Hello,

We fit out production lines in automotive supply plants, and we need a robotic spot-welding cell with a two-station turntable, so that an operator loads one side while the other is welded. We expect to take twenty a year and adapt each to its customer's site.

A load is five small steel brackets with one spot each. Three spots lie in a row, 160 mm apart, never change, and need at least 2.5 kN of electrode force. The other two move from variant to variant and need 4 kN. We want a welded load every 30 s, sides changed within 4 s, and spots within 1 mm.

The robot has six axes. It must carry 130 kg at its flange, tool included, and reach at least 1.8 m to the wrist, because some sites will add work later. They own tools for the ISO 9409-1-125-6-M10 flange and stock 16 mm caps to ISO 5821. Worn caps should be restored without anyone going inside.

The operator stands. Parts should sit 800 to 1,050 mm above the floor, behind an opening at least 1 m wide, with no locating point more than 500 mm inside it. He must be shielded from glare and spatter. The guard must be at least 1.8 m high and keep the distances of ISO 13855 and ISO 13857.

The floor space is 4.2 m by 5.2 m, including controls and the open gate, and the floor takes 3 t in all. The site gives 400 V three-phase, air at 6 bar and cooling water at 4 bar. The hall is dry but dusty.

This is a mid-priced product: sound, without luxuries. We understand that you have a general fabrication, machining and assembly shop, and the usual outside foundries, forges, moulders, gear cutters, finishers and catalogue suppliers.

Regards,
Projects, line integration

**Design reasoning**

**Three spots that stay, two that move**

The five spots are two different jobs. One arm could weld them all, but five approaches, a side change and the care of the caps would fill most of the 30 s by my estimate. The three fixed spots need no six axes, so I give them a press with three heads over the far side of the table. The arm does the two that change.

Site air at 6 bar on an 80 mm bore gives 5,027 mm² × 0.6 N/mm² = 3.0 kN a head, against 2.5 kN asked. For the arm I take a C gun with a 4.5 kN servo actuator. Its caps close along a straight line, so they stay aligned as they wear.

**Keeping the weld force off the table**

Three heads press 9 kN at 690 mm from the table's axis. If the table took that, its bearing would see 6.2 kNm at every weld. Instead, a back-up cylinder of the same bore stands under each head and lifts a copper shoe 10 mm against the lower electrode's stem. Force and current then pass by the table.

The loop closes through two 15 mm steel cheeks. Behind the throat they are 270 mm deep, and the force acts 305 mm from their middle: 2,745 Nm over 364,500 mm³, plus 1 MPa of pull, is under 9 MPa. The cheeks are sized for stiffness. They are laser-cut and welded, which suits twenty frames a year.

The table therefore carries no weld force from the press. Two 20 mm aluminium plates sit on a welded steel hub and a bought roller-cam gearbox. At 60°/s a half turn takes 3 s plus short ramps. The hub's seats are faced after welding, and dowels place gearbox, hub, plates and fixtures.

**The arm**

The links add up to 400 + 860 + √(762² + 210²) = 2,050 mm to the wrist centre. For the elbow I weigh a parallel link, with the motor down at the shoulder, against a drive at the joint. The elbow's motor and reducer weigh 48 kg; 860 mm out they cost the shoulder 405 Nm, 8% of its rating. I accept that and keep the space behind the arm free.

All reducers are bought cycloidal units with their own main bearings. The ratings, with losses, are:

- Swing: 27 Nm × 164 gives 3,700 Nm.
- Shoulder and elbow: the reducers set the limit, 4,900 and 3,100 Nm.
- Roll and pitch: 7 Nm motors give 640 Nm each, the pitch through a 32:44 belt and a ratio of 79.
- Flange: 3.7 Nm × 101 gives 315 Nm.

The shoulder is the tight one. I estimate its moving links at 115, 120, 50 and 35 kg, centred 0.4, 0.9, 1.4 and 1.65 m out when stretched level, which ask 2,760 Nm. A load of 130 kg hanging below the wrist adds 130 × 9.81 × 1.65 = 2,100 Nm, 4,860 in all. Held out straight, with its mass at the flange, it makes 5,130 Nm. At the wrist, 640 Nm holds 130 kg at up to 0.5 m from the axis, less the wrist's own share; 315 Nm holds it 0.25 m off the flange's axis.

Base, column, lower arm, elbow housing and wrist body are sand-cast ductile iron, because cores give closed hollow sections with reducer seats inside, and a pattern is affordable at twenty a year where a die is not. The forearm is cast aluminium, since it hangs far out. Each casting is drafted and has 3 mm on its main machined faces.

With the gun at the work the wrist stands 1,655 mm up. On the floor, the shoulder would lie 1,185 mm below it; a 375 mm welded riser makes that 810. At the shoulder's peak torque I estimate 16 kNm of overturning, or 10 kN on the worst of eight anchors.

**Getting under the work**

The gun's fixed arm is 50 mm copper tube with an 8 mm bore. The weld force acts 150 mm from its upright: 675 Nm gives 55 MPa, and 57 with the pull. The arm and its water elbow reach 104 mm below the cap's face. The work therefore stands 128 mm above the fixture base, which leaves 24 mm. That puts it at 930 mm from the floor, a good loading height.

The gun's poles are insulated from its frame, and the gun from the flange. All electrodes are water-cooled and take 16 mm caps. A tip dresser on a post, within the arm's reach, recuts the gun's caps while the table turns.

**The window**

The locating pins must lie within 500 mm of the opening, so the table's rim comes to 156 mm from the light curtain and the farthest pin to about 450. This works against ISO 13855: at 2,000 mm/s, 156 mm allows 78 ms for everything to stop. A stop of 0.3 s would need 500 mm and push the pins out of reach. I keep the reach and report the gap.

A bay of green polycarbonate stands behind the window. An open clamp reaches 1,077 mm, so the bay begins at 1,105 and the fixtures pass below. The guard is 40 × 2 mm steel tube with welded mesh, in bolted panels. At the front the table passes at about 145 mm, where 36 mm mesh squares ask for 200 mm, and mesh would let glare and spatter out to the pedestal. The front panels and the sill are therefore filled with welded 1.5 mm steel sheet, and the operator looks in through the bay.

**Cables and hoses**

The harness rises through the hollow swing axis, loops over the column and behind the elbow, and enters the hollow roll axis. Weld power, water and the actuator's cable share a 32 mm sleeve that leaves under the forearm and loops to the gun. Its loop limits roll and flange to ±200° in this cell. The brake of each arm axis has a release button at the base.

**Assembly and service**

The riser is anchored first. Base, swing reducer and column are joined on a stand and set on the riser's dowels. Shoulder drive, lower arm, elbow, forearm, wrist and gun follow. The press frame is fitted with its transformer, heads, gearbox and table beside the cell, then set in place and levelled. Dresser, guard and pedestal come last. Two reamed holes at each arm axis take a zero gauge, and the pitch motor slides in slots to tension its belt.

**Check against the brief**

The model below still lacks the changes asked for here. Shutter, skirt, screens, shorter arm, the press's dresser and a firmer hold for the gun's arm holder all hold up its release.

- Force: to be tested at the press, where 3.0 kN is before seal friction and the valves' pressure drop, and 2.5 kN needs 5 bar net on the piston. To be tested at the gun: its actuator gives 4.5 kN, but its arm holder carries only about 4.2 kN by friction, a thin margin over the 4 kN asked.
- Side change: to be tested. The heads take 0.75 s to rise 150 mm and the table 3 s to turn, which leaves 0.25 s for ramps and valves. A load every 30 s, and spots within 1 mm: to be tested.
- Payload of 130 kg: missed at the worst pose. Held out level it asks 5% more than the shoulder's continuous rating, and more still if its centre lies beyond the flange, though far less than the 12,250 Nm peak. Hanging, it stays within the rating by about 1%, by estimate. The 70 kg gun stays within the rating. A lower arm 150 mm shorter must take off 335 × 9.81 × 0.15 = 493 Nm, which leaves 1,900 mm of reach; the poses have to be worked out anew. The remaining 4,637 Nm is only 5% under the rating, so the links' masses and the load's centre must still be checked.
- Reach: met, 2,050 mm. Flange and caps: met, with six M10 on a 125 mm circle and 16 mm caps to ISO 5821.
- Restoring caps from outside: met for the gun, missed for the press, whose nine caps are changed by hand. A second tip dresser must recut the three upper ones, on a powered slide along the row; its room has to be worked out. The six lower ones would sink below the work if recut, so they are changed through the window, where their row lies at 24° to the curtain, 241 to 371 mm behind it.
- Loading: met, at 930 mm, with 1,174 mm clear between the curtains and pins within 450 mm.
- Glare and spatter: missed. The bay shields an operator at the window above 1,105 mm, and steel sheet closes the front beside and below the window, but the gap below the bay lets some through. A screen across the table, just low enough to pass the raised heads, must close the gap; its way past the gun and the press's shunts has to be worked out.
- Guard height: met, 2,050 mm for the fence and 1,810 mm for the light curtain's field.
- ISO 13855: missed unless the table stops in 78 ms. ISO 13857: missed. The sheet closes the front panels, but an arm can reach in under the bay, and the 150 mm gap under the panels lies about 530 mm from the table's turning hub, where openings of up to 120 mm already ask for 850 mm. Both must be closed before a cell runs. As a deeper window puts the pins out of reach, a powered shutter, watched by the curtain, must lock before the table or the near clamps move, within the 30 s; its room and drive have to be worked out. So has a skirt under the panels, clear of their feet and the cables.
- Floor: met, about 3.65 × 4.52 m with the gate's swing. Mass: met, 2.46 t by estimate.
- Supplies: the cell is drawn for 400 V, 6 bar and 4 bar, but not shown to suit the site. The press's weld pulse takes 500 V × 600 A = 300 kVA, so the buyer must say what the mains can give, and the water's flow through six lower electrodes in series has to be worked out. Dust: to be tested, as the operator's console has small gaps at its corners, which must be sealed. Price: not costed.

Other weak spots are mine too. Of the arm's axes only the swing has hard stops, and only the safe controller keeps the arm off the fence. A broken curtain stops the table and the near clamps while arm and press work on, so reaching under the bay needs its own risk assessment: the table's screen must stay below the raised caps, at 930 + 150 = 1,080 mm, and an arm can pass over it. A pane from the bay's lower edge back to the screen must close that way, by the distances of ISO 13857. At the full 4.5 kN the front insulated screws of the gun's arm holder are asked slightly more than friction holds, so the holder needs insulated dowels or wider-set screws before release, and slip there has to be tested.

design.py (build123d, millimetres) builds the pieces and their assembly, and ends with product, the parts list, where each made piece names the folder of its shop programs. Its other words: bodies: what moves as one, the first standing still; joins: how the copies of a body hold; joints: a tree, each at 0 in the pose drawn; stops: copies that meet at the end of a range; couples: gears, screws, belts and cables; followers: pushed along until they touch; cables: drawn only; order: each copy with the way it comes from, and how far; show: about six seconds of the product at work; stands: false if it is held, hung or bolted down; mounted: what a wall, door or bench holds; yearly: how many are made in a year; spec: the ratings, loads, sizes and flows of such a product; drives: what moves each axis; tools: tool points with their payload. Part 1 of 6:

FILE: design.py
"""Spot-welding cell: six-axis arm with a C gun, two-station turntable, three-head press, tip dresser, guard and pedestal."""

import math
from bisect import bisect
from collections import defaultdict
from contextlib import contextmanager
from functools import cache
from itertools import accumulate
from typing import NamedTuple

from build123d import *


# ---------------------------------------------------------------- shop sizes
PITCH = {3: 0.5, 4: 0.7, 5: 0.8, 6: 1, 8: 1.25, 10: 1.5, 12: 1.75, 16: 2, 20: 2.5}
TAP_DRILL = {3: 2.5, 4: 3.3, 5: 4.2, 6: 5, 8: 6.8, 10: 8.5, 12: 10.2, 16: 14, 20: 17.5}
CLEAR = {3: 3.4, 4: 4.5, 5: 5.5, 6: 6.6, 8: 9, 10: 11, 12: 13.5, 16: 17.5, 20: 22}
HEAD = {3: 5.5, 4: 7, 5: 8.5, 6: 10, 8: 13, 10: 16, 12: 18, 16: 24, 20: 30}
KEY = {3: 2.5, 4: 3, 5: 4, 6: 5, 8: 6, 10: 8, 12: 10, 16: 14, 20: 17}
NUT = {8: (13, 6.8), 10: (16, 8.4), 12: (14, 3), 20: (30, 18), 22: (28, 5), 30: (41, 10)}  # across flats, height
SINK = {5: 10, 6: 11, 8: 15, 10: 18, 12: 20, 16: 26}
DRILL_POINT = 118
STOCK, DRAFT, LEAD_IN, PLAY, FACED = 3, 2, 1, 0.04, 1  # on cast faces; degrees; chamfer of seats; comes off a pilot; comes off a welded face
# Cap screws are 12.9 and set with thread locker. Flanges, covers and plugs of the grease rooms are laid in anaerobic sealant.
# M10 screws through insulating bushes, and those that join conductors, are drawn to 30 Nm only (17 kN).


class Holes(NamedTuple):
    """A pattern of holes. The plane lies on the mouths and its z points out of the metal."""
    at: Plane
    points: list
    d: float
    depth: float
    kind: str = "drill"  # drill, tap or ream
    blind: bool = False
    sink: tuple = None  # counterbore: diameter, depth
    fine: float = 0  # the pitch of a fine thread

    def pitch(self):
        return self.fine or PITCH[self.d]


class Seat(NamedTuple):
    """A machined face of diameter face, cleared for over above it, with steps (diameter, depth) bored into it."""
    at: Plane
    face: float
    steps: tuple = ()
    over: float = STOCK + 2


class Motor(NamedTuple):
    side: float
    corner: float
    length: float
    flange: float
    pilot: float
    circle: float
    screw: int
    shaft: float
    reach: float
    key: tuple
    draw: int
    plug: float
    grams: int


class Reducer(NamedTuple):
    """Along z from the ring's mounting face toward the carrier's face."""
    flange: float
    ring: float
    carrier: float
    thick: float
    back: float
    high: float
    length: float
    bore: float
    ring_screws: tuple  # size, count, circle
    carrier_screws: tuple
    ratio: int
    grams: int


class Gear(NamedTuple):
    module: float
    teeth: int
    width: float


def circle_of(d, count, start=None):
    start = 180 / count if start is None else start
    return [(d / 2 * math.cos(a), d / 2 * math.sin(a)) for a in (math.radians(start + 360 * k / count) for k in range(count))]


def corners(wide, high, x=0, y=0):
    return [(x + i * wide / 2, y + j * high / 2) for i, j in ((1, 1), (-1, 1), (-1, -1), (1, -1))]


def facing(way, x=0, y=0, z=0):
    """The plane through a point that looks along +X, -Y and so on."""
    sign = 1 if way[0] == "+" else -1
    normal, across = {"X": ((sign, 0, 0), (0, 1, 0)), "Y": ((0, sign, 0), (1, 0, 0)), "Z": ((0, 0, sign), (1, 0, 0))}[way[1]]
    return Plane((x, y, z), x_dir=across, z_dir=normal)


def ring_of(screws):
    return circle_of(screws[2], screws[1])


# ---------------------------------------------------------------- arm: links and pose
ROBOT_AT, RISER_HIGH, YAW = (700, 2290), 375, -55
LEAN, DIP, GUN_TURN = 22, 7, 35  # lower arm back from upright, forearm below level, gun about the flange
SHOULDER_X, SHOULDER_Z, ARM, OFFSET, FOREARM, HAND = 400, 470, 860, 210, 762, 210

# ---------------------------------------------------------------- arm: bought drives
MAIN_MOTOR = Motor(180, 232, 250, 20, 130, 200, 12, 32, 58, (10, 3), 10, 210, 24000)
SHOULDER_MOTOR = MAIN_MOTOR._replace(length=290, plug=250, grams=30000)
WRIST_MOTOR = Motor(115, 152, 205, 12, 95, 130, 8, 19, 50, (6, 2.5), 6, 176, 8000)
HAND_MOTOR = Motor(80, 104, 160, 8, 70, 90, 6, 14, 30, (5, 2), 5, 122, 3600)
MOTOR_PILOT = 3
SWING = Reducer(440, 380, 320, 25, 8, 78, 90, 122, (12, 16, 410), (16, 12, 270), 41, 76000)
SHOULDER = Reducer(330, 280, 236, 40, 20, 92, 105, 48, (12, 16, 305), (16, 12, 190), 201, 57000)
ELBOW = Reducer(280, 236, 190, 22, 20, 58, 70, 48, (10, 12, 258), (12, 12, 150), 161, 24000)
ROLL = Reducer(250, 196, 172, 18, 8, 48, 60, 82, (8, 16, 218), (10, 8, 150), 71, 13000)
TILT = Reducer(176, 148, 118, 18, 6, 44, 54, 30, (6, 12, 162), (10, 6, 88), 79, 7500)
TWIST = Reducer(140, 112, 92, 14, 4, 36, 46, 24, (6, 8, 126), (8, 8, 60), 101, 3800)
SWING_PINION, SWING_GEAR = Gear(2.5, 24, 28), Gear(2.5, 96, 25)
ROLL_PINION, ROLL_GEAR = Gear(2, 40, 22), Gear(2, 60, 20)
SWING_CENTRES = SWING_GEAR.module * (SWING_PINION.teeth + SWING_GEAR.teeth) / 2
ROLL_CENTRES = ROLL_GEAR.module * (ROLL_PINION.teeth + ROLL_GEAR.teeth) / 2
PILOT_DEEP, DOWEL, SMALL_DOWEL, DOWEL_OUT = 6, 10, 6, 12


def motor_holes(motor, at, depth, blind=True):
    return Holes(at, circle_of(motor.circle, 4), motor.screw, depth, "tap", blind)


def dowel_size(reducer):
    return SMALL_DOWEL if reducer is TWIST else DOWEL


def dowel_hole(reducer, at, depth, blind=False):
    return Holes(at, [(reducer.carrier_screws[2] / 2, 0)], dowel_size(reducer), depth, "ream", blind)


def zero_hole(at):
    """Each axis has a reamed hole on either side of its gap; a two-pin gauge enters both only at the axis's zero."""
    return Holes(at, [(0, 0)], SMALL_DOWEL, 6, "ream", True)


# ---------------------------------------------------------------- base
BASE_R, BASE_TOP_R, BASE_HIGH, BASE_WALL, BASE_SEAT_Z = 298, 268, 186, 12, 140
FEET, FOOT_R, FOOT_HIGH, FOOT_SCREW = corners(580, 470), 52, 45, 20
BOX_BACK, BOX_WIDE, BOX_HIGH, BOX_WINDOW = -430, 310, 180, (236, 112)  # connector box
SWING_TUBE = (92, 84)  # outside, bore
BASE_DECK_Z = BASE_SEAT_Z - 24
BASE_SEAT = Seat(facing("+Z", z=BASE_SEAT_Z + PILOT_DEEP), SWING.carrier + 30, ((SWING.carrier, PILOT_DEEP), (SWING_TUBE[0], 36)))
BASE_UNDER = Seat(facing("-Z", z=BASE_DECK_Z), SWING.carrier_screws[2] + 40)
BASE_CARRIER = Holes(BASE_UNDER.at, ring_of(SWING.carrier_screws), CLEAR[16], BASE_SEAT_Z - BASE_DECK_Z)
BASE_DOWEL = dowel_hole(SWING, facing("+Z", z=BASE_SEAT_Z), BASE_SEAT_Z - BASE_DECK_Z)
FOOT_SPOTS = [Seat(facing("+Z", x, y, FOOT_HIGH - STOCK), 44) for x, y in FEET]
BASE_FEET = Holes(facing("+Z", z=FOOT_HIGH - STOCK), FEET, CLEAR[FOOT_SCREW], FOOT_HIGH - STOCK)
BASE_DRAINS = Holes(facing("+Z", z=BASE_SEAT_Z + 4), circle_of(372, 4), 7, 24)  # the well drains here; they also hold the casting down
BOX_DRAFT = 1.5
BOX_FACE = facing("-X", BOX_BACK, 0, -STOCK).rotated((0, BOX_DRAFT, 0)).shift_origin((BOX_BACK + 90 * math.tan(math.radians(BOX_DRAFT)), 0, 90 - STOCK))
BOX_SCREWS = Holes(BOX_FACE, corners(250, 136), 6, 14, "tap")
BASE_PIN = (16, 50)
BASE_PINS = Holes(facing("+Z", z=FOOT_HIGH), circle_of(680, 2, 45), BASE_PIN[0], FOOT_HIGH, "ream")  # locate the arm on the riser
BASE_WATER = Holes(facing("+Y", y=BASE_R), [(0, -35), (0, -70)], 16, 18, "tap", fine=1.5)  # the gun's water, away from the connector box
BASE_ZERO = zero_hole(facing("+Y", y=277, z=165))
# A screw head under the column drives a block along a groove in the base, and so stops the swing 3 degrees past either end of its range
STOP_R, STOP_BLOCK, STOP_TRAVEL, STOP_DEEP, STOP_SCREW = 239, (25, 40, 58), 11, 16, 16  # the block: across, along, height; its travel in degrees
STOP_GROOVE = (STOP_BLOCK[0] + 0.4, STOP_TRAVEL + math.degrees((STOP_BLOCK[1] - STOP_BLOCK[0]) / 2 / STOP_R))  # width, degrees each way
STOP_FLOOR = facing("+Z", -STOP_R, 0, BASE_HIGH - STOP_DEEP)

# ---------------------------------------------------------------- column
COLUMN_Z = BASE_SEAT_Z + SWING.length
DISC_R, DISC_THICK, DOME_R, DOME_Z, SWING_MOTOR_Z, SWING_GEAR_Z = 262, 32, 146, 312, 322, 262
BARREL_R, BARREL_RIGHT, SHOULDER_MOTOR_Y, FIN_HALF, COLUMN_WALL = 190, -76, 70, 66, 13
ARM_FACE_Y = -95
SHOULDER_Y = ARM_FACE_Y - PILOT_DEEP + SHOULDER.length
FIN = [(108, 275, 30), (215, 275, 35), (SHOULDER_X - 10, SHOULDER_Z, 150), (245, 500, 85)]
FIN_WINDOW = (165, 372, 30)
SWING_SEAL = (SWING_TUBE[0], 112, 10)
COLUMN_SEAT = Seat(facing("-Z", z=COLUMN_Z), 2 * DISC_R + 6, ((SWING.ring, SWING.back + 1),), 8)
COLUMN_RING = Holes(COLUMN_SEAT.at, ring_of(SWING.ring_screws), 12, 20, "tap", True)
COLUMN_DRAINS = Holes(facing("-Z", z=COLUMN_Z), circle_of(476, 4), 8, DISC_THICK + 2)  # tooling holes
COLUMN_SEAL = Seat(facing("+Z", z=DOME_Z), 130, ((SWING_SEAL[1], SWING_SEAL[2]), (SWING_TUBE[0] + 8, 24)), 12)
COLUMN_MOTOR = Seat(facing("+Z", -SWING_CENTRES, 0, SWING_MOTOR_Z), 244, ((MAIN_MOTOR.pilot, 5), (76, 34)), 8)
COLUMN_MOTOR_SCREWS = motor_holes(MAIN_MOTOR, COLUMN_MOTOR.at, 18)
COLUMN_GREASE = Holes(facing("+Z", z=DOME_Z - 2), [(0, 100), (0, -100)], 8, 20, "tap")  # fill and vent
BARREL_SEAT = Seat(facing("-Y", SHOULDER_X, SHOULDER_Y, SHOULDER_Z), SHOULDER.flange + 2, ((SHOULDER.ring, SHOULDER.back + 1),))
BARREL_RING = Holes(BARREL_SEAT.at, ring_of(SHOULDER.ring_screws), 12, 24, "tap", True)
BARREL_MOTOR = Seat(facing("+Y", SHOULDER_X, SHOULDER_MOTOR_Y, SHOULDER_Z), 250, ((MAIN_MOTOR.pilot, 34),))
BARREL_MOTOR_SCREWS = motor_holes(MAIN_MOTOR, BARREL_MOTOR.at, 18)
COLUMN_DOG = Holes(COLUMN_SEAT.at, [(STOP_R, 0)], STOP_SCREW, 24, "tap", True)
FIN_RISE = Vector(FIN[3][0] - FIN[0][0], FIN[3][1] - FIN[0][1])
FIN_LEAN = math.degrees(math.atan2(FIN_RISE.X, FIN_RISE.Y) - math.asin((FIN[3][2] - FIN[0][2]) / FIN_RISE.length))  # of the fin's back, from upright
COLUMN_CLAMP = Holes(Plane(Location((FIN[3][0], 0, FIN[3][1]), (0, FIN_LEAN, 0)) * facing("-X", -FIN[3][2], 0, -55).location), [(0, 0)], 12, 16, "tap")
COLUMN_ZEROS = [zero_hole(facing("+Y", y=DISC_R, z=COLUMN_Z + 10)), zero_hole(facing("+X", SHOULDER_X + BARREL_R - 1, -55, SHOULDER_Z))]

# ---------------------------------------------------------------- lower arm: along z; rows are z, back, front, right, left
ARM_MID, ARM_WALL = -150, 11
ARM_ROWS = [(20, -138, 138, -200, -104, 5, ARM_MID), (150, -136, 136, -238, -104, 6, ARM_MID), (300, -123, 123, -254, -88, 7, ARM_MID), (500, -115, 115, -255, -84, 7, ARM_MID),
            (660, -112, 112, -248, -98, 7, ARM_MID), (760, -106, 106, -215, -118, 6, ARM_MID), (845, -98, 98, -178, -124, 5, ARM_MID)]
ARM_PLANE = Plane((0, 0, 0), x_dir=(0, 0, 1), z_dir=(0, 1, 0))
HUB_R, HUB_CAP_Y, HUB_MOUTH, HUB_FLOOR_Y = 165, -212, 250, -126
TOP_R, TOP_CAP_Y, TOP_MOUTH, TOP_FLOOR_Y, TOP_FACE_Y = 122, -186, 188, -146, -120
HUB_CAP, TOP_CAP = (296, 272), (228, 208)  # across, screw circle
HUB_SEAT = Seat(facing("+Y", y=ARM_FACE_Y), 2 * HUB_R + 6, ((SHOULDER.carrier, PILOT_DEEP),))
TOP_SEAT = Seat(facing("+Y", y=TOP_FACE_Y, z=ARM), 2 * TOP_R + 6, ((ELBOW.carrier, PILOT_DEEP),), 10)
HUB_CAP_SEAT = Seat(facing("-Y", y=HUB_CAP_Y), HUB_CAP[0] + 4, ((HUB_MOUTH, 22),), 32)
TOP_CAP_SEAT = Seat(facing("-Y", y=TOP_CAP_Y, z=ARM), TOP_CAP[0] + 4, ((TOP_MOUTH, 20),), 42)
HUB_FLOOR = Seat(facing("-Y", y=HUB_FLOOR_Y), SHOULDER.carrier_screws[2] + 36)
TOP_FLOOR = Seat(facing("-Y", y=TOP_FLOOR_Y, z=ARM), ELBOW.carrier_screws[2] + 26)
HUB_SCREWS = Holes(HUB_FLOOR.at, ring_of(SHOULDER.carrier_screws), CLEAR[16], 25)
TOP_SCREWS = Holes(TOP_FLOOR.at, ring_of(ELBOW.carrier_screws), CLEAR[12], 20)
HUB_CAP_SCREWS = Holes(HUB_CAP_SEAT.at, circle_of(HUB_CAP[1], 6), 6, 16, "tap")
TOP_CAP_SCREWS = Holes(TOP_CAP_SEAT.at, circle_of(TOP_CAP[1], 8), 6, 14, "tap")
HUB_DOWEL, TOP_DOWEL = dowel_hole(SHOULDER, HUB_SEAT.at.offset(-PILOT_DEEP), 25), dowel_hole(ELBOW, TOP_SEAT.at.offset(-PILOT_DEEP), 20)
HUB_DISH = 50  # the middle of each hub's floor is left as cast, with four grease plugs round a port for the motor's draw bolt
HUB_GREASE = [Holes(facing("-Y", y=y, z=z), circle_of(56, 4), 8, 22, "tap") for y, z in ((HUB_FLOOR_Y + 1, 0), (TOP_FLOOR_Y + 1, ARM))]
HUB_PORTS = [holes._replace(points=[(0, 0)], d=20) for holes in HUB_GREASE]
ARM_SLOTS = ((1, 415, 250), (-1, 235, 130))  # cable ways: side, height, length
ARM_SLOT_WIDE = 72
HOSE_CLAMP = (70, 80, 16, 76)  # bore, outside, width, stand-off
ARM_CLAMP = Holes(facing("+X", 114, ARM_MID, 640), [(0, 0)], 12, 16, "tap")
ARM_ZEROS = [zero_hole(facing("+X", HUB_R - 1, -112)), zero_hole(facing("-X", -TOP_R, -134, ARM))]

# ---------------------------------------------------------------- elbow housing
ELBOW_Y = TOP_FACE_Y - PILOT_DEEP + ELBOW.length
DRUM_R, ELBOW_MOTOR_Y = 150, 19
GEARBOX_BACK, GEARBOX_R, LOBE_R, SKIRT_R, SKIRT_X, ROLL_X = -10, 98, 84, 128, (88, 158), 180
ROLL_SEAT_X, ROLL_GEAR_X = ROLL_X - ROLL.length, 20
ROLL_TUBE, ROLL_SEAL = (55, 48), (55, 72, 8)
DRUM_SEAT = Seat(facing("-Y", y=ELBOW_Y), ELBOW.flange + 8, ((ELBOW.ring, ELBOW.back + 1),), 76)
DRUM_RING = Holes(DRUM_SEAT.at, ring_of(ELBOW.ring_screws), 10, 20, "tap", True)
DRUM_MOTOR = Seat(facing("+Y", y=ELBOW_MOTOR_Y), 0, ((MAIN_MOTOR.pilot, 34),))
DRUM_MOTOR_SCREWS = motor_holes(MAIN_MOTOR, DRUM_MOTOR.at, 18)
DRUM_GREASE = Holes(facing("+Y", y=ELBOW_MOTOR_Y - 3), [(-106, 0), (0, 106)], 8, 48, "tap")  # fill and drain
ROLL_SEAT = Seat(facing("+X", ROLL_SEAT_X + PILOT_DEEP, 0, OFFSET), ROLL.ring + 4, ((ROLL.carrier, PILOT_DEEP), (128, 38)))
SKIRT_FACE = Seat(facing("+X", SKIRT_X[1], 0, OFFSET), 2 * SKIRT_R + 6)
ROLL_CARRIER = Holes(ROLL_SEAT.at.offset(-PILOT_DEEP), ring_of(ROLL.carrier_screws), 10, 18, "tap", True)
ROLL_TUBE_SEAT = Seat(facing("-X", GEARBOX_BACK, 0, OFFSET), 70, ((ROLL_TUBE[0], 22),))
ROLL_MOTOR = Seat(facing("-X", GEARBOX_BACK, ROLL_CENTRES, OFFSET), WRIST_MOTOR.corner + 4, ((WRIST_MOTOR.pilot, 22),))
ROLL_GREASE = Holes(facing("+Z", 30, 0, OFFSET + GEARBOX_R + 1), [(0, 0)], 8, 29, "tap")
ELBOW_CLAMP = Holes(facing("-Y", 35, -GEARBOX_R, OFFSET), [(0, 0)], 12, 14, "tap", True)
LUG_EYES = Holes(facing("-X", 78, 0, OFFSET + 134), [(-22, 0), (22, 0)], 8, 64)
ROLL_MOTOR_SCREWS = motor_holes(WRIST_MOTOR, ROLL_MOTOR.at, 12)
ROLL_DOWEL = dowel_hole(ROLL, ROLL_CARRIER.at, DOWEL_OUT + 2, True)
LOAD_PAD = [(10, OFFSET + 112, 6), (-4, OFFSET + 112, 6), (-4, OFFSET + 92, 6), (10, OFFSET + 92, 6)]  # for what a user fixes on the arm
LOAD_THREADS = Holes(facing("+Z", 3, 0, OFFSET + 118), [(0, -22), (0, 22)], 8, 12, "tap", True)
ELBOW_ZEROS = [zero_hole(facing("-X", -DRUM_R, -25)), zero_hole(facing("+Y", SKIRT_X[1] - 16, SKIRT_R, OFFSET))]

# ---------------------------------------------------------------- forearm: along x from the elbow
FLANGE_R, FLANGE_X, NECK_R, NECK_BORE = 125, 212, 68, 112
FORK_R, FORK_HALF, SLOT_HALF, SLOT_X, FLOOR_Y, RIM, FORE_WALL = 102, 140, 74, 597, 100, 13, 9
FORK_ROWS = [(0, 318, 4), (60, 326, 2.6), (105, 350, 1.3), (FORK_HALF + STOCK, 390, 0)]  # y, back, crown
FORK_HIGH, FORK_CORNER, TILT_MOTOR_X, COVER_Y, COVER_WALL = 106, 62, 492, 177, 5
BEARING = (70, 110, 20)  # 6014
FORE_SEAT = Seat(facing("-X", ROLL_X), 2 * FLANGE_R + 4, ((ROLL.ring, ROLL.back + 1),), 10)
FORE_SEAL = Seat(facing("-X", ROLL_X + 14), ROLL_SEAL[1] + 20, (ROLL_SEAL[1:],), 4)  # keeps the roll gears' grease out of the forearm
FORE_SCREWS = Holes(FORE_SEAT.at, ring_of(ROLL.ring_screws), CLEAR[8], FLANGE_X - ROLL_X)
FORE_SPOT = ROLL.ring_screws[2] - 24
TILT_SEAT = Seat(facing("-Y", FOREARM, -FLOOR_Y), TILT.flange + 1, ((TILT.ring, 30),), 6)
TILT_RING = Holes(TILT_SEAT.at, ring_of(TILT.ring_screws), 6, 16, "tap", True)
MOTOR_PLATE, BELT_SLOT = (174, 12), (10, 4.5, 1.5)  # across, thick; the slots' width, and the motor's travel to slacken and to tighten the belt
PLATE_SEAT = Seat(facing("-Y", TILT_MOTOR_X + (BELT_SLOT[1] - BELT_SLOT[2]) / 2, -FLOOR_Y), MOTOR_PLATE[0] + sum(BELT_SLOT[1:]), (), 6)
PLATE_SCREWS = Holes(facing("-Y", TILT_MOTOR_X, -FLOOR_Y), corners(40, 148), 8, 14, "tap")
MOTOR_WINDOW, GUN_CABLE_X, GUN_CABLE_Z = 126, 400, -FORK_HIGH - FORK_ROWS[0][2]
CABLE_BUSH, UMBILICAL_BUSH, POST_BUSH = (34, 25, 10), (42, 33, 12), (25, 18, 6)  # hole, bore, length
BEARING_FLOAT = 2  # the outer ring slides in its seat; the reducer alone places the wrist along the axis
BEARING_SEAT = Seat(facing("+Y", FOREARM, FLOOR_Y), 130, ((BEARING[1] + PLAY, BEARING[2] + BEARING_FLOAT), (BEARING[1] - 10, 30)), 6)
FORE_ZEROS = [zero_hole(facing("+Y", (ROLL_X + FLANGE_X) / 2, FLANGE_R)), zero_hole(facing("+Z", FOREARM, 87, FORK_R + 2))]
COVER_POINTS = [(x, s * z) for s in (1, -1) for x, z in ((408, 80), (560, 98), (700, 96), (830, 68))]
COVER_SCREWS = [Holes(facing(way, y=s * FORK_HALF), COVER_POINTS, 5, 10, "tap", True) for way, s in (("-Y", -1), ("+Y", 1))]

# ---------------------------------------------------------------- wrist body: along x from the pitch axis
WRIST_R, WRIST_HALF, NOSE_R, NOSE_X, WRIST_BACK, WRIST_ROOM = 87, 70, 70, 126, -78, 44
ADAPTER = (104, 4, 16)  # spigot, its length, thickness
TRUNNION = (80, 34, 52)  # collar, bore, screw circle
WRIST_BOSS = 73
WRIST_RIGHT = Seat(facing("-Y", y=-WRIST_HALF), 2 * WRIST_BOSS + 4, ((TILT.carrier, PILOT_DEEP),))
WRIST_CARRIER = Holes(WRIST_RIGHT.at.offset(-PILOT_DEEP), ring_of(TILT.carrier_screws), 10, 20, "tap")
WRIST_LEFT = Seat(facing("+Y", y=WRIST_HALF), 2 * WRIST_BOSS + 4, ((BEARING[0], PILOT_DEEP), (TRUNNION[1], 30)))
WRIST_TRUNNION = Holes(WRIST_LEFT.at.offset(-PILOT_DEEP), circle_of(TRUNNION[2], 4), 6, 20, "tap")
WRIST_NOSE = Seat(facing("+X", NOSE_X), 2 * NOSE_R + 4, ((ADAPTER[0], ADAPTER[1] + 1),), 8)
WRIST_RING = Holes(WRIST_NOSE.at, ring_of(TWIST.ring_screws), 6, 14, "tap", True)
WRIST_LID = (104, 68, 3)
WRIST_LID_SCREWS = Holes(facing("-X", WRIST_BACK), corners(90, 52), 4, 8, "tap", True)
SLOT_LID_SCREWS, SLOT_WINDOW = Holes(facing("+X", SLOT_X, 0, 52), WRIST_LID_SCREWS.points, 4, FORE_WALL + 1, "tap"), (70, 36, 12)  # the same lid lies at the back of the fork
WRIST_DOWEL, WRIST_ZERO = dowel_hole(TILT, WRIST_CARRIER.at, WRIST_CARRIER.depth), zero_hole(facing("+Z", y=44, z=WRIST_R - 1))

# ---------------------------------------------------------------- arm: small pieces
SWING_SPIGOT, ROLL_SPIGOT, GEAR_KEY = (110, 96), (70, 56), (8, 2.5)  # the input sleeves' outside and bore; key's width and height
SEAL_WIDE, SHAFT_PLAY, WEB, INPUT_COLLAR = 6, 0.02, 8, (24, 30)
PRESS_FIT, KEY_PLAY, BACKLASH, SHAFT_SHOULDER = 0.08, 0.3, 0.15, 4
PINION_HUB = {SWING_PINION: 48, ROLL_PINION: 36}
END_WASHER = {10: (42, 4), 6: (28, 3)}
BELT_PITCH, BELT_WIDE, BELT_BACK, PULLEY_TEETH, PULLEY_Y, PULLEY_WIDE = 5, 25, 1.5, (32, 44), 132, 28  # AT5
INPUT_COVER, INPUT_SEAL = 13, (30, 40, 5)
TOOL_FLANGE = (160, 26, 80, 14, 125)  # ISO 9409-1-125-6-M10: outside, thickness, recess, its depth, screw circle
TOOL_SPIGOT, CAP_THICK, CAP_SPIGOT, WASHER, TOOTHED_WASHER = 4, 6, 3, (16, 8.4, 1.6), (15, 8.4, 0.8)
PLATE_SIZE, SOCKET_X = (270, 156, 3), (-92, -30, 32)
SOCKET_FLANGE, SOCKET_WINDOW, SOCKET_SCREWS, SOCKET_LONG, SOCKET_INSERT = (43, 113, 5), (35, 86), (32, 103), 125, 14  # heavy-duty housing, size 16 B
BOARD_SIZE, BOARD_X, STANDOFF, BOARD_POINTS = (54, 100, 1.6), 87, 30, corners(46, 92)
BOARD_ROWS, BRAKE_PLUG_X, RELEASE_PLUG_X, SUPPLY_PLUG = [37 - 12 * k for k in range(6)], -16, 17, (-12, -37)  # a row for each brake
RELEASE_POINTS, RELEASE = [(BOARD_X + x, y) for y in (26, 0, -26) for x in (-12, 12)], (12, 0.75, 12)  # the buttons' thread, its pitch and length

# ---------------------------------------------------------------- riser
RISER_PLATE, RISER_MIDDLE, RISER_DRUM, RISER_WALL, RISER_FLOOR, RISER_TOP, RISER_RIB = 880, 520, 650, 8, 20, 28, 10
RISER_ANCHORS, RIB_COUNT, RISER_EARTH = circle_of(800, 8, 0), 8, (0, 400)
RISER_STOCK = 2  # the top is faced after welding

# ---------------------------------------------------------------- gun: z up from the flange's face
GUN_HALF, GUN_PLATE, INSULATOR, GUN_HEAD = 72, 10, 6, (-80, 130, 25)
GUN_SPIGOT, GUN_CLOCK = 5, 30  # the insulator centres the gun in the flange's recess; the flange's dowel lies so many degrees off the gun's plane
GUN_OUTLINE = [(-80, -6, 4), (150, -6, 10), (205, -205, 30), (345, -250, 10), (345, -302, 6), (190, -315, 20), (140, -432, 20), (-45, -440, 15), (-62, -292, 20), (-150, -220, 20), (-150, -88, 20)]
TRANSFORMER, TERMINAL, TERMINAL_Z = (-40, 110, -355, -55), 15, -290  # back, front, bottom, top; a terminal stands out at the back and at the front
ARM_HOLDER, HOLDER_Z, SLIT = (TRANSFORMER[0] - TERMINAL, 190, 120, 60), -365, 3  # back, front, width, height
GUN_ARM_X, ELECTRODE_X, GUN_ARM, GUN_ARM_Z, BEND_R, GUN_ARM_TIP = 140, 290, (50, 21), -577, 90, 25  # tube: outside, wall
ARM_SPOT, ARM_KEY = (20, 3, 2), (50, 12)  # spot faces: across, depth for the shank and for the inlet; the key's length and its depth in the arm
BRACKET, BRACKET_Z = (90, 25), -265
ACTUATOR, GUN_STROKE, GUN_OPENING = (80, 330, 62), 100, 80  # side, length, screw square; the rest of the stroke follows the caps' wear
ROD, LOCK_NUT, ROD_ENGAGED = (25, 20, 40, 1.5), 10, 24  # rod end M20 x 1.5, ISO 15552
ROD_BUSH, ROD_COLLAR, ROD_RELIEF = (27, 2, 20), (36, 10), (24, 4)  # insulates each rod from its electrode: thread, pitch, length; across and long
HOLDER, HOLDER_PORTS, HOLDER_LUG_Z = (-60, 20, 40, 80), (36, 23), 52  # back, front, width, height; water in and out
SHANK, SHANK_FLATS, SHANK_BORE, DEFLECTOR = (16, 18, 12, 14), (14, 10), 7, (5, 4, 60)  # across, body, thread and taper, stem; flats: across, long
DEFLECTOR_IN, PORT = 33, (10, 1, 10)  # the deflector's reach behind the shank's shoulder; a water port's thread, pitch and depth
CAP, CAP_GAP, CAP_TAPER = (16, 20, 9.5), 2, 0.1  # ISO 5821 F16, on a taper of 1:10
LUG, LUG_POINTS, DISC_SPRING = (50, 56, 10), [(0, -12.5), (0, 12.5)], (23, 10.5, 2.5)  # a shunt's end: width, length, thickness; DIN 6796
BUSH = (13, 18, 28, 6)  # insulating bush: hole, length, flange, its height
HEAD_POINTS, BRACKET_POINTS = [(x, -INSULATOR - GUN_HEAD[2] / 2) for x in (-55, 105)], [(ELECTRODE_X + x, BRACKET_Z - BRACKET[1] / 2) for x in (-17, 0, 17)]
TRANSFORMER_POINTS = corners(100, 220, (TRANSFORMER[0] + TRANSFORMER[1]) / 2, (TRANSFORMER[2] + TRANSFORMER[3]) / 2)
HOLDER_MIDDLE = HOLDER_Z - ARM_HOLDER[3] / 2
HOLDER_POINTS = corners(126, 30, 42, HOLDER_MIDDLE)

# ---------------------------------------------------------------- turntable and press: y from the table's axis toward the press
TABLE_AT, TABLE_TURN, TABLE_TOP, TABLE_R, TABLE_THICK = (1735, 936), -24, 790, 780, 20
TABLE_BACK, TABLE_SIDE, TABLE_TIP = (330, -140), (510, -265), 548
CHEEK_X, CHEEK_THICK, SILL_Z, DECK_Z, DECK_THICK = 250, 15, 110, 230, 15
FRAME_FRONT, FRAME_BACK, THROAT, HEAD_FRONT, BEAM_Z, BROW_Z, PRESS_TOP, BROW = -400, 1130, 860, 420, 1560, 1830, 1950, 80
# Under each head a back-up cylinder of the same bore lifts a shoe against the lower electrode's stem, so that the table carries neither weld force nor current
ANVIL, BACKUP, BACKUP_STROKE, SHOE, SHOE_GAP = (100, 30), (95, 153, 72), 25, (HOLDER[0], 25, 50, 56), 10  # shoe: back, front, width, height
OUTRIGGER, OUTRIGGER_Y, FOOT_X = (740, 60, 30), (-335, 1020), 330
BEAM_SIZE, HOOD_THICK, HOOD_INSET = (380, 20), 3, 6
HOOD_COVER, HOOD_WINDOW = (490, 190, 2), (420, 120, 10)
STATIONS, STATION_Y = (-160, 0, 160), 690
CYLINDER, PRESS_STROKE, PRESS_ROD_OUT = (95, 288, 72), 160, 46  # ISO 15552, 80 bore: side, length, screw square
GEARBOX, GEARBOX_HIGH, CAM_AT, TURRET_R, TABLE_RATIO = (300, -250, 170), 200, (-150, 105), 101, 60
GEARBOX_POINTS, OUTPUT, OUTPUT_SCREWS = corners(340, 150, 0, 70), (280, 20), (12, 8, 220)
TURRET_SPIGOT, GEARBOX_DOWELS, TABLE_PIN = (100, 8), [(-170, 70), (170, 70)], 30
HUB_Z = DECK_Z + GEARBOX_HIGH + OUTPUT[1] - FACED
HUB_FLOOR_SIZE, HUB_HALF, HUB_WALL, HUB_SPREAD, HUB_SHELF = (560, 790, 15), (270, 330), 10, 380, (120, 15 - FACED, 350)
HUB_HIGH = TABLE_TOP - TABLE_THICK - HUB_SHELF[1] - HUB_Z - HUB_FLOOR_SIZE[2]
JACK, JACK_POINTS, SHELF_POINTS, SHELF_DOWELS = 40, corners(500, 740), [(-100, -370), (100, -370)], [(-330, -370), (330, -370)]
BRIDGE, VALVES, VALVE_POINTS, PRESS_VALVES_AT = (50, 10), (130, 46, 40), [(-165, 0), (-65, 0)], (115, 95)
WELDER, WELDER_Y, WELDER_PAD, BUS_THICK, BUS_TOP, BUS_HEAD = (260, 220, 420), 1000, 10, 10, 1140, (420, 80)
BUS_NECK, BUS_Z, RETURN_Z, RETURN_HIGH = 90, (470, 610), 400, 60  # the transformer's two terminals
BUS_POINTS, RETURN_POINTS, WELDER_POINTS, DECK_EARTH = corners(50, 80, 0, sum(BUS_Z) / 2), corners(120, 25, 0, RETURN_Z), corners(300, 160), (215, 1060)
STAY, STAY_X, POST_INSULATOR = (15, 60), (-80, 80), (40, 40, 16)  # holds the bus bar's head; the insulators: across flats, height, threads' depth
FIXTURE, FIXTURE_POINTS, FIXTURE_DOWELS, FIXTURE_PIN = (124, 240, 12), [(-46, -40), (46, 104)], [(46, -40), (-46, 104)], (8, 24)
POST_Y, CLAMP_Y, NEST_X, WORK_HIGH, TABLE_EARTH = -75, 65, 44, 128, (0, -170)
LOWER_ELECTRODE, LOWER_FOOT, LOWER_STEM, LOWER_PORTS = 45, (60, 8), (30, 1.5, 55, 28), (45, 23)  # stem: thread, pitch, length, threaded length; water in and out, from the top
NEST, REST, REST_Y, REST_PIN = (24, 44, 70), (46, 60, WORK_HIGH), (0, -60), (SMALL_DOWEL, 20, 12)  # a rest lies under each clamp's arm, at the press and for the gun; its pins: across, long, sunk
CLAMP, CLAMP_PIVOT, CLAMP_ARM, CLAMP_SWING = (50, 64, 185), (20, 140), (20, 20, 135), 90
PAIR = ((182, -538), (332, -462))  # the two clamps that the arm welds at, on the plate
PAIR_TURN = 28

# ---------------------------------------------------------------- guard
FENCE_HIGH, FENCE_WIDE, FENCE_DEEP, TUBE, TUBE_WALL = 2050, 2960, 3220, 40, 2
RAIL_Z, SILL_HIGH, BOLT_Z, LOCK_Z = 150, 835, (400, 1000, 1700), (920, 1000)
SLEEVE = (13.5, 8.5, 38.5, 14)  # under each screw through a post: outside, bore, length, and its hole
WIDE, WINDOW, NARROW, LONG, SHORT, INFILL = 960, 1260, 740, 1390, 480, 140  # panels over their posts
MESH_PITCH, WIRE, MESH_Y, SHEET_THICK, FOOT, PLUG = 40, 4, 12, 1.5, (150, 6, 105), (3, 12)
GATE_AT, GATE_OPEN, GATE_RANGE, HINGE, HINGE_Z, BRACE = (2935, 3250), 12, 130, (20, 60, 10), (480, 1560), (25, 420)
LINTEL = FENCE_WIDE - TUBE - NARROW - INFILL - WINDOW
SCREEN_Z, WING, WING_ANGLE, MULLION, PANE = 1105, 540, 65, 30, 3
WING_X, WING_Y = WING * math.cos(math.radians(WING_ANGLE)), WING * math.sin(math.radians(WING_ANGLE))
SCREEN_WIDE = round(WINDOW + TUBE - 2 * WING_X, 1)
PANE_MARGIN, PANE_INSET, PILOT_HOLE = 10, 60, 3.9
CURTAIN, CURTAIN_BLIND, SWITCH = (SILL_HIGH + 5, 1835), (5, 25), (40, 40, 130)  # the beams begin 10 over the sill

# ---------------------------------------------------------------- tip dresser, pedestal, cabinet
DRESSER_AT, DRESSER_FOOT, DRESSER_POST, DRESSER_GUSSET = (405, 1090), (290, 320, 15, -35, 45), (80, 3, 1345), (130, 610, 10)
DRESSER_Z, DRESSER_ARM, DRESSER_SHELF, DRESSER_UNIT = 1060, (230, 100), (280, 120, 10), (200, 110, 110)
DRESSER_POINTS, DRESSER_EARTH = corners(150, 80, 215), (80, 100)
PEDESTAL_AT, PEDESTAL_TURN, PEDESTAL_FOOT, PEDESTAL_POST = (2412, -298), -58, (270, 10), (50, 2, 1115)
CONSOLE, CONSOLE_SHEET = (270, 290, 72), 1.5
HMI, HMI_AT, BUTTON_X, BUTTON_Z, BUTTON_HOLE, BUTTON_THREAD = (160, 130, 10), (-35, 38), (-100, -35, 68), -88, 22.5, 22
BEACON_X, BEACON = 25, (50, 100, 40, 15)  # across, base, a light, cap
CABINET_AT, CABINET = (450, 3590), (800, 500, 1850)
SUPPLY_AT, SUPPLY = (1060, 3480), (260, 160, 420)  # water and air


# ================================================================ features that many pieces share
def turn(profile, at=Plane.XY, mode=Mode.ADD):
    """Revolves (radius, height) corners about the plane's z; a third number rounds that corner."""
    with BuildSketch(Plane(at.origin, x_dir=at.x_dir, z_dir=-at.y_dir)) as section:
        shape(profile)
    revolve(section.sketch, Axis(at.origin, at.z_dir), mode=mode)


def shape(points, mode=Mode.ADD):
    """A sketch region through corners (x, y) or (x, y, radius)."""
    area = sum(a[0] * b[1] - a[1] * b[0] for a, b in zip(points, [*points[1:], points[0]]))
    face = Face(Wire.make_polygon([p[:2] for p in (points if area > 0 else points[::-1])]))
    for x, y, radius in (p for p in points if len(p) > 2 and p[2]):
        face = face.fillet_2d(radius, [face.vertices().sort_by_distance((x, y, 0))[0]])
    add(face, mode=mode)


def round_bar(d, start, end, at=Plane.XY, mode=Mode.ADD, bore=0):
    turn([(bore / 2, start), (d / 2, start), (d / 2, end), (bore / 2, end)], at, mode)


def prism(points, start, end, at=Plane.XY, mode=Mode.ADD):
    with BuildSketch(at.offset(start)) as section:
        shape(points)
    extrude(section.sketch, end - start, dir=at.z_dir, mode=mode)


def oblong(wide, high, radius=0, x=0, y=0):
    return [(*p, radius) for p in corners(wide, high, x, y)]


def block(x0, x1, y0, y1, z0, z1, radius=0, mode=Mode.ADD):
    prism(oblong(abs(x1 - x0), abs(y1 - y0), radius, (x0 + x1) / 2, (y0 + y1) / 2), z0, z1, mode=mode)


def wrap(discs, inset=0):
    """The face inside a taut line round discs (x, y, radius), listed anticlockwise; a negative radius is a hollow."""
    discs = [(Vector(x, y), r - inset) for x, y, r in discs]
    if len(discs) == 1:
        return Face(Wire.make_circle(discs[0][1], Plane(discs[0][0])))
    ways = [math.atan2((b - a).Y, (b - a).X) - math.acos((r - s) / (b - a).length) for (a, r), (b, s) in zip(discs, [*discs[1:], discs[0]])]
    rim = lambda k, angle: discs[k][0] + Vector(math.cos(angle), math.sin(angle)) * discs[k][1]
    edges = []
    for k, way in enumerate(ways):
        sweep_by = (way - ways[k - 1]) % math.tau - math.tau * (discs[k][1] < 0)
        edges += [Edge.make_three_point_arc(rim(k, ways[k - 1]), rim(k, way - sweep_by / 2), rim(k, way)), Edge.make_line(rim(k, way), rim((k + 1) % len(discs), way))]
    return Face(Wire(edges))


def discs_of(wide, high, radius, x=0, y=0):
    return oblong(wide - 2 * radius, high - 2 * radius, radius, x, y)


def pad(discs, at, high, edge=0, draft=DRAFT, mode=Mode.ADD):
    """A drafted pad on the plane, high along its z (or against it), with a rounded far edge."""
    with BuildPart() as lump:
        loft([at * wrap(discs), at.offset(high) * wrap(discs, abs(high) * math.tan(math.radians(draft)))], ruled=True)
        if edge:
            fillet(lump.faces().sort_by(Axis(at.origin, at.z_dir * high))[-1].edges(), edge)
    add(lump.part, mode=mode)


def hub(r, at, below, above, edge=8, mode=Mode.ADD):
    """A cast drum about the plane's z, drafted both ways from the plane."""
    slope = math.tan(math.radians(DRAFT))
    turn([(0, below), (r + below * slope, below, edge), (r, 0), (r - above * slope, above, edge), (0, above)], at, mode)


def drilled_depth(holes):
    """How deep the full diameter of the drill goes in a blind hole."""
    return holes.depth + (3 * holes.pitch() if holes.kind == "tap" else 1 if holes.kind == "ream" else 0)


def drilled_size(holes):
    return (holes.d - holes.fine if holes.fine else TAP_DRILL[holes.d]) if holes.kind == "tap" else holes.d - 0.2 if holes.kind == "ream" else holes.d


def drill(*patterns):
    for holes in patterns:
        r, top = holes.d / 2, -holes.sink[1] if holes.sink else 0
        profile = [(0, 0)] + ([(holes.sink[0] / 2, 0), (holes.sink[0] / 2, top)] if holes.sink else []) + [(r, top), (r, -holes.depth)]
        if holes.blind:
            core, floor = drilled_size(holes) / 2 if holes.kind == "tap" else r, -drilled_depth(holes)
            profile = profile[:-1] + [(r, -holes.depth), (core, -holes.depth)] * (holes.kind == "tap") + [(core, floor), (0, floor - core / math.tan(math.radians(DRILL_POINT / 2)))]
        else:
            profile += [(0, -holes.depth)]
        with BuildPart() as bit:
            turn(profile)
        add([holes.at.location * Pos(x, y) * bit.part for x, y in holes.points], mode=Mode.SUBTRACT)


def bore(*seats):
    for seat in seats:
        mouth = seat.face / 2 or seat.steps[0][0] / 2 + LEAD_IN
        profile, level = [(0, seat.over), (mouth, seat.over)] + [(mouth, 0)] * bool(seat.face), 0
        for k, (d, depth) in enumerate(seat.steps):
            profile += ([(d / 2 + LEAD_IN, 0), (d / 2, -LEAD_IN)] if k == 0 else [(d / 2, level)]) + [(d / 2, -depth)]
            level = -depth
        turn(profile + [(0, level)], seat.at, Mode.SUBTRACT)


def slice_of(x, y0, y1, z0, z1, n, mid, slope):
    """A casting's outline across X: y0 to y1 wide at the parting mid, z0 to z1 high, as full as n, leaning in by slope."""
    y, half, edges = (y0 + y1) / 2, (y1 - y0) / 2, []
    for high in (z1 - mid, z0 - mid):
        lean = slope * abs(high)
        turns = [k * math.pi / 400 for k in range(401)]
        rise = [abs(math.sin(t)) ** (2 / n) if 0 < k < 400 else 0 for k, t in enumerate(turns)]
        fine = [Vector(x, y + (half - lean * r) * math.copysign(abs(math.cos(t)) ** (2 / n), math.cos(t)), mid + high * r) for t, r in zip(turns, rise)]
        run = [0, *accumulate((b - a).length for a, b in zip(fine, fine[1:]))]
        spots = [(bisect(run, s := run[-1] * k / 16) - 1, s) for k in range(1, 16)]
        points = [fine[0], *(fine[i] + (fine[i + 1] - fine[i]) * ((s - run[i]) / (run[i + 1] - run[i])) for i, s in spots), fine[-1]]
        ways = [Vector(0, -lean, way * high).normalized() * (run[-1] / 16) for way in (1, -1)]
        edges.append(Edge.make_spline(points, ways, parameters=list(range(17)), scale=False))
    return Wire(edges)


def beam(rows, at, wall=0, mode=Mode.ADD):
    """A smooth beam through rows (x, y0, y1, z0, z1, n, mid), or with wall the room inside it."""
    slope = math.tan(math.radians(DRAFT))
    add(Solid.make_loft([at * slice_of(x, y0 + wall, y1 - wall, z0 + wall, z1 - wall, n, mid, slope) for x, y0, y1, z0, z1, n, mid in rows]), mode=mode)


# ================================================================ arm: castings. Each has a skin (the pattern), rooms (the cores) and machined seats.
BOX_ROOM = discs_of(200, BOX_WIDE - 2 * BASE_WALL, 12, BOX_BACK + BASE_WALL + 100)


@cache
def base_skin():
    with BuildPart() as skin:
        well = SWING.ring / 2 + 8
        turn([(0, -STOCK), (BASE_R, -STOCK), (BASE_R - 5, 110, 120), (BASE_TOP_R, BASE_HIGH, 14), (well + 3, BASE_HIGH, 5),
              (well, BASE_SEAT_Z + PILOT_DEEP - 4, 4), (SWING.carrier / 2 + 14, BASE_SEAT_Z + PILOT_DEEP - 4), (SWING.carrier / 2 + 12, BASE_SEAT_Z + PILOT_DEEP + STOCK),
              (SWING.carrier / 2 - 5, BASE_SEAT_Z + PILOT_DEEP + STOCK), (SWING.carrier / 2 - 7, BASE_SEAT_Z + STOCK), (0, BASE_SEAT_Z + STOCK)])
        sole = facing("+Z", z=-STOCK)
        for x, y in FEET:
            toe = [(x, y, FOOT_R), (0.55 * x, 0.55 * y, 88)]
            pad(toe, sole, FOOT_HIGH + STOCK, 6, 4)
        pad(discs_of(220, BOX_WIDE, 22, BOX_BACK + 110), sole, BOX_HIGH + STOCK, 12, BOX_DRAFT)
    return skin.part


@cache
def base_room():
    with BuildPart() as room:
        r = BASE_R - BASE_WALL
        turn([(0, -STOCK), (r - 1, -STOCK), (r - 5, 106, 100), (BASE_TOP_R - 9, BASE_HIGH - BASE_WALL, 8), (SWING.ring / 2 + 24, BASE_HIGH - BASE_WALL, 8),
              (SWING.ring / 2 + 20, BASE_DECK_Z + 8, 14), (SWING.carrier / 2 + 4, BASE_DECK_Z + 8), (SWING.carrier / 2 - 7, BASE_DECK_Z - STOCK), (0, BASE_DECK_Z - STOCK)])
        pad(BOX_ROOM, facing("+Z", z=-STOCK), BOX_HIGH + STOCK - BASE_WALL - 2, 8, BOX_DRAFT)
        prism(oblong(*BOX_WINDOW, 12), -20, 10, BOX_FACE)
        prism(oblong(76, 160, 12), -BASE_WALL, STOP_DEEP, STOP_FLOOR, Mode.SUBTRACT)
    return room.part


@cache
def make_base():
    with BuildPart() as base:
        add(base_skin())
        add(base_room(), mode=Mode.SUBTRACT)
        split(bisect_by=Plane.XY, keep=Keep.TOP)
        bore(BASE_SEAT, BASE_UNDER, *FOOT_SPOTS)
        with BuildSketch(STOP_FLOOR):
            SlotArc(Edge.make_circle(STOP_R, Plane((STOP_R, 0, 0)), 180 - STOP_GROOVE[1], 180 + STOP_GROOVE[1]), STOP_GROOVE[0])
        extrude(amount=STOP_DEEP + 1, mode=Mode.SUBTRACT)
        drill(BASE_CARRIER, BASE_DOWEL, BASE_FEET, BASE_PINS, BASE_DRAINS, BOX_SCREWS, BASE_WATER, BASE_ZERO)
    return base.part


SIDE = facing("-Y")  # x and z of a link as they are, seen from its right
BARREL = facing("+Y", SHOULDER_X, 0, SHOULDER_Z)


def ridge(r, at):
    """Draft on the top of an upright boss that is poured lying down."""
    with BuildPart() as roof:
        prism([(-r - 1, -1), (r + 1, -1), (r + 1, 0), (0, r / 40), (-r - 1, 0)], -r - 1, r + 1, at)
        round_bar(2 * r, -1, 4, facing("+Z", *at.origin), Mode.INTERSECT)
    add(roof.part)


@cache
def column_skin():
    with BuildPart() as skin:
        foot, top = COLUMN_Z - STOCK, COLUMN_Z + DISC_THICK
        turn([(0, foot), (DISC_R, foot), (DISC_R, top - 6, 10), (DOME_R + 4, top + 6, 14), (DOME_R - 4, DOME_Z - 6, 20), (63, DOME_Z), (60, DOME_Z + STOCK), (0, DOME_Z + STOCK)])
        turn([(0, top - 12), (108, top - 12), (119, SWING_MOTOR_Z - 26), (119, SWING_MOTOR_Z + STOCK), (0, SWING_MOTOR_Z + STOCK)], facing("+Z", -SWING_CENTRES))
        ridge(60, facing("+X", z=DOME_Z + STOCK))
        ridge(119, facing("+X", -SWING_CENTRES, 0, SWING_MOTOR_Z + STOCK))
        pad(FIN, SIDE, FIN_HALF, 24)
        pad(FIN, SIDE, -FIN_HALF, 24)
        slope = math.tan(math.radians(DRAFT))
        turn([(0, BARREL_RIGHT), (BARREL_R + BARREL_RIGHT * slope, BARREL_RIGHT, 8), (BARREL_R, 0), (BARREL_R - 2, SHOULDER_MOTOR_Y - 16, 26), (126, SHOULDER_MOTOR_Y - 2),
              (122, SHOULDER_MOTOR_Y + STOCK), (0, SHOULDER_MOTOR_Y + STOCK)], BARREL)
        lug = [(SHOULDER_X + 105, SHOULDER_Z - 190, 18), (SHOULDER_X + 70, SHOULDER_Z - 150, 34)]
        pad(lug, SIDE, 30, 6)
        pad(lug, SIDE, -30, 6)
    return skin.part


@cache
def column_rooms():
    """The gear room, the hollow of the fin and the barrel's bore."""
    with BuildPart() as gears:
        ring = SWING.ring / 2 - STOCK
        turn([(0, COLUMN_Z - STOCK), (ring, COLUMN_Z - STOCK), (ring, COLUMN_Z + SWING.back + 4, 3), (132, COLUMN_Z + SWING.back + 8, 10), (128, DOME_Z - 21, 5), (0, DOME_Z - 16)])
        turn([(0, COLUMN_Z), (36, COLUMN_Z), (36, DOME_Z - 19, 5), (0, DOME_Z - 19)], facing("+Z", -SWING_CENTRES))
    with BuildPart() as fin:
        for side in (1, -1):
            pad([(x, z, r - COLUMN_WALL) for x, z, r in FIN], SIDE, side * (FIN_HALF - COLUMN_WALL), 10)
        round_bar(2 * BARREL_R - 4, -FIN_HALF, FIN_HALF, BARREL, Mode.SUBTRACT)
        turn([(0, COLUMN_Z), (DISC_R, COLUMN_Z), (DISC_R, COLUMN_Z + DISC_THICK + 8), (DOME_R, COLUMN_Z + DISC_THICK + 8, 10), (DOME_R, DOME_Z - 2, 20), (0, DOME_Z - 2)], mode=Mode.SUBTRACT)
        round_bar(2 * FIN_WINDOW[2], -FIN_HALF, FIN_HALF, facing("-Y", FIN_WINDOW[0], 0, FIN_WINDOW[1]))
    with BuildPart() as barrel:
        flange, ring = SHOULDER.flange / 2 + 3, SHOULDER.ring / 2 - STOCK
        turn([(0, BARREL_RIGHT), (flange + 2, BARREL_RIGHT), (flange, SHOULDER_Y - STOCK), (ring, SHOULDER_Y - STOCK), (ring, SHOULDER_Y + SHOULDER.back + 5, 3), (86, SHOULDER_Y + SHOULDER.back + 9, 8),
              (78, SHOULDER_MOTOR_Y - 22, 6), (MAIN_MOTOR.pilot / 2 - STOCK, SHOULDER_MOTOR_Y - 22), (MAIN_MOTOR.pilot / 2 - STOCK, SHOULDER_MOTOR_Y + STOCK), (0, SHOULDER_MOTOR_Y + STOCK)], BARREL)
    return gears.part, fin.part, barrel.part


@cache
def make_column():
    with BuildPart() as column:
        add(column_skin())
        add(column_rooms(), mode=Mode.SUBTRACT)
        bore(COLUMN_SEAT, COLUMN_SEAL, COLUMN_MOTOR, BARREL_SEAT, BARREL_MOTOR)
        drill(COLUMN_RING, COLUMN_DRAINS, COLUMN_GREASE, COLUMN_MOTOR_SCREWS, BARREL_RING, BARREL_MOTOR_SCREWS, COLUMN_DOG, COLUMN_CLAMP, *COLUMN_ZEROS)
    return column.part

ARM_PARTING = facing("+Y", y=ARM_MID)
ARM_TOP = facing("+Y", y=ARM_MID, z=ARM)


@cache
def arm_skin():
    with BuildPart() as skin:
        beam(ARM_ROWS, ARM_PLANE)
        hub(HUB_R, ARM_PARTING, HUB_CAP_Y - STOCK - ARM_MID, ARM_FACE_Y + STOCK - ARM_MID, 10)
        hub(TOP_R, ARM_TOP, TOP_CAP_Y - STOCK - ARM_MID, TOP_FACE_Y + STOCK - ARM_MID, 6)
        side = facing("-Y", y=ARM_MID)
        for lug in ([(-52, ARM + 136, 14), (-44, ARM + 104, 24)], [(28, -186, 16), (24, -150, 28)]):
            pad(lug, side, 22, 5)
            pad(lug, side, -22, 5)
        for low, high in ((270, 440), (440, 610)):  # crossed ribs on the inner side
            for s in (1, -1):
                pad([(-s * 76, low, 10), (s * 76, high, 10)], facing("-Y", y=-104), -28, 4, 6)
        for at, face in ((ARM_PARTING, ARM_FACE_Y), (ARM_TOP, TOP_FACE_Y)):
            turn([(0, face - PILOT_DEEP - 5 - ARM_MID), (HUB_DISH - 8, face - PILOT_DEEP - 5 - ARM_MID, 3), (HUB_DISH, face + 6 - ARM_MID), (0, face + 6 - ARM_MID)], at, Mode.SUBTRACT)
    return skin.part


@cache
def arm_room():
    with BuildPart() as room:
        beam(ARM_ROWS, ARM_PLANE, ARM_WALL)
        for at, r, mouth, cap, floor, lip in ((ARM_PARTING, HUB_R - 16, HUB_MOUTH, HUB_CAP_Y, HUB_FLOOR_Y, 14), (ARM_TOP, TOP_R - 14, TOP_MOUTH, TOP_CAP_Y, TOP_FLOOR_Y, 12)):
            cap, floor = cap - ARM_MID, floor - STOCK - ARM_MID
            turn([(0, cap - 70), (r + 14, cap - 70), (r + 14, cap + lip - 1, 8), (0, cap + lip - 1)], at, Mode.SUBTRACT)
            turn([(0, cap - 45), (mouth / 2 - STOCK, cap - 45), (mouth / 2 - STOCK, cap + lip), (r, cap + lip, 5), (r, floor, 8), (HUB_DISH + 4, floor), (HUB_DISH + 4, floor + 8), (0, floor + 8)], at)
        for side, z, long in ARM_SLOTS:
            prism(oblong(ARM_SLOT_WIDE, long, ARM_SLOT_WIDE / 2 - 1), 70, 180, facing("+X" if side > 0 else "-X", y=ARM_MID, z=z))
    with BuildPart() as floors:
        add(room.part)
        for at, r, floor in ((ARM_PARTING, HUB_R - 34, HUB_FLOOR_Y), (ARM_TOP, TOP_R - 22, TOP_FLOOR_Y)):
            low = floor - STOCK - ARM_MID
            turn([(0, low + STOCK + 1), (HUB_DISH - 8, low + STOCK + 1), (HUB_DISH, low), (r, low), (r + 18, 70), (0, 70)], at, Mode.SUBTRACT)
    return floors.part


@cache
def make_lower_arm():
    with BuildPart() as arm:
        add(arm_skin())
        add(arm_room(), mode=Mode.SUBTRACT)
        bore(HUB_SEAT, TOP_SEAT, HUB_CAP_SEAT, TOP_CAP_SEAT, HUB_FLOOR, TOP_FLOOR)
        drill(HUB_SCREWS, TOP_SCREWS, HUB_CAP_SCREWS, TOP_CAP_SCREWS, HUB_DOWEL, TOP_DOWEL, ARM_CLAMP, *HUB_GREASE, *HUB_PORTS, *ARM_ZEROS)
    return arm.part


ROLL_AXIS = facing("+X", z=OFFSET)
LOBE_AXIS = facing("+X", y=ROLL_CENTRES, z=OFFSET)
DRUM_PAD = MAIN_MOTOR.side + 8


@cache
def elbow_skin():
    with BuildPart() as skin:
        hub(DRUM_R, facing("+Y"), ELBOW_Y - STOCK, ELBOW_MOTOR_Y - 3, 5)
        pad(discs_of(DRUM_PAD - 4, DRUM_PAD - 4, 26), facing("+Y"), ELBOW_MOTOR_Y + STOCK)
        back, (start, end) = GEARBOX_BACK - STOCK, SKIRT_X
        turn([(0, 60), (GEARBOX_R - 3, 60), (GEARBOX_R - 3, start - 14, 12), (SKIRT_R, start + 8, 14), (SKIRT_R, end + STOCK), (0, end + STOCK)], ROLL_AXIS)
        loft([ROLL_AXIS.offset(x) * wrap([(0, 0, GEARBOX_R), (y, 0, r)]) for x, y, r in ((back, ROLL_CENTRES, LOBE_R), (20, ROLL_CENTRES, LOBE_R), (44, ROLL_CENTRES, 63), (70, ROLL_CENTRES, 62), (start + 4, 60, 56))], ruled=True)
        web = [(60, 40, 70), (120, 120, 30), (30, 130, 36)]
        lug = [(128, OFFSET + 132, 12), (92, OFFSET + 132, 12), (92, OFFSET + 90, 14), (128, OFFSET + 90, 14)]
        for side in (1, -1):
            pad(web, SIDE, side * 14, 4)
            pad(lug, SIDE, side * 42, 6)
            pad(LOAD_PAD, SIDE, side * 36, 3)
    return skin.part


@cache
def elbow_rooms():
    """The roll gears' room and the elbow reducer's."""
    with BuildPart() as gears:
        wall, seat = GEARBOX_BACK + 18, ROLL_SEAT_X + STOCK
        turn([(0, GEARBOX_BACK - STOCK), (ROLL_TUBE[0] / 2 - STOCK, GEARBOX_BACK - STOCK), (ROLL_TUBE[0] / 2 - STOCK, wall), (72, wall, 8), (72, ROLL_SEAT_X - 28, 6), (64 - STOCK, ROLL_SEAT_X - 28), (64 - STOCK, seat),
              (ROLL.carrier / 2 - STOCK, seat), (ROLL.carrier / 2 - STOCK, seat + PILOT_DEEP), (ROLL.ring / 2 + 4, seat + PILOT_DEEP), (ROLL.ring / 2 + 5, SKIRT_X[1] + STOCK), (0, SKIRT_X[1] + STOCK)], ROLL_AXIS)
        turn([(0, wall), (50, wall, 4), (50, 62, 10), (0, 64)], LOBE_AXIS)
    with BuildPart() as drum:
        ring, floor, pilot = ELBOW.ring / 2 - STOCK, ELBOW_Y + ELBOW.back + 5, MAIN_MOTOR.pilot / 2 - STOCK
        turn([(0, ELBOW_Y - STOCK), (ring, ELBOW_Y - STOCK), (ring, floor, 3), (112, floor + 2), (100, ELBOW_MOTOR_Y - 30, 6), (pilot, ELBOW_MOTOR_Y - 26), (pilot, ELBOW_MOTOR_Y + STOCK), (0, ELBOW_MOTOR_Y + STOCK)], facing("+Y"))
    return gears.part, drum.part


@cache
def make_elbow_housing():
    with BuildPart() as housing:
        add(elbow_skin())
        add(elbow_rooms(), mode=Mode.SUBTRACT)
        prism(oblong(DRUM_PAD, DRUM_PAD, 12), 0, STOCK + 1, DRUM_MOTOR.at, Mode.SUBTRACT)
        bore(DRUM_SEAT, DRUM_MOTOR, SKIRT_FACE, ROLL_SEAT, ROLL_TUBE_SEAT, ROLL_MOTOR)
        drill(DRUM_RING, DRUM_MOTOR_SCREWS, ROLL_CARRIER, ROLL_MOTOR_SCREWS, ELBOW_CLAMP, LUG_EYES, DRUM_GREASE, ROLL_GREASE, ROLL_DOWEL, LOAD_THREADS, *ELBOW_ZEROS)
    return housing.part
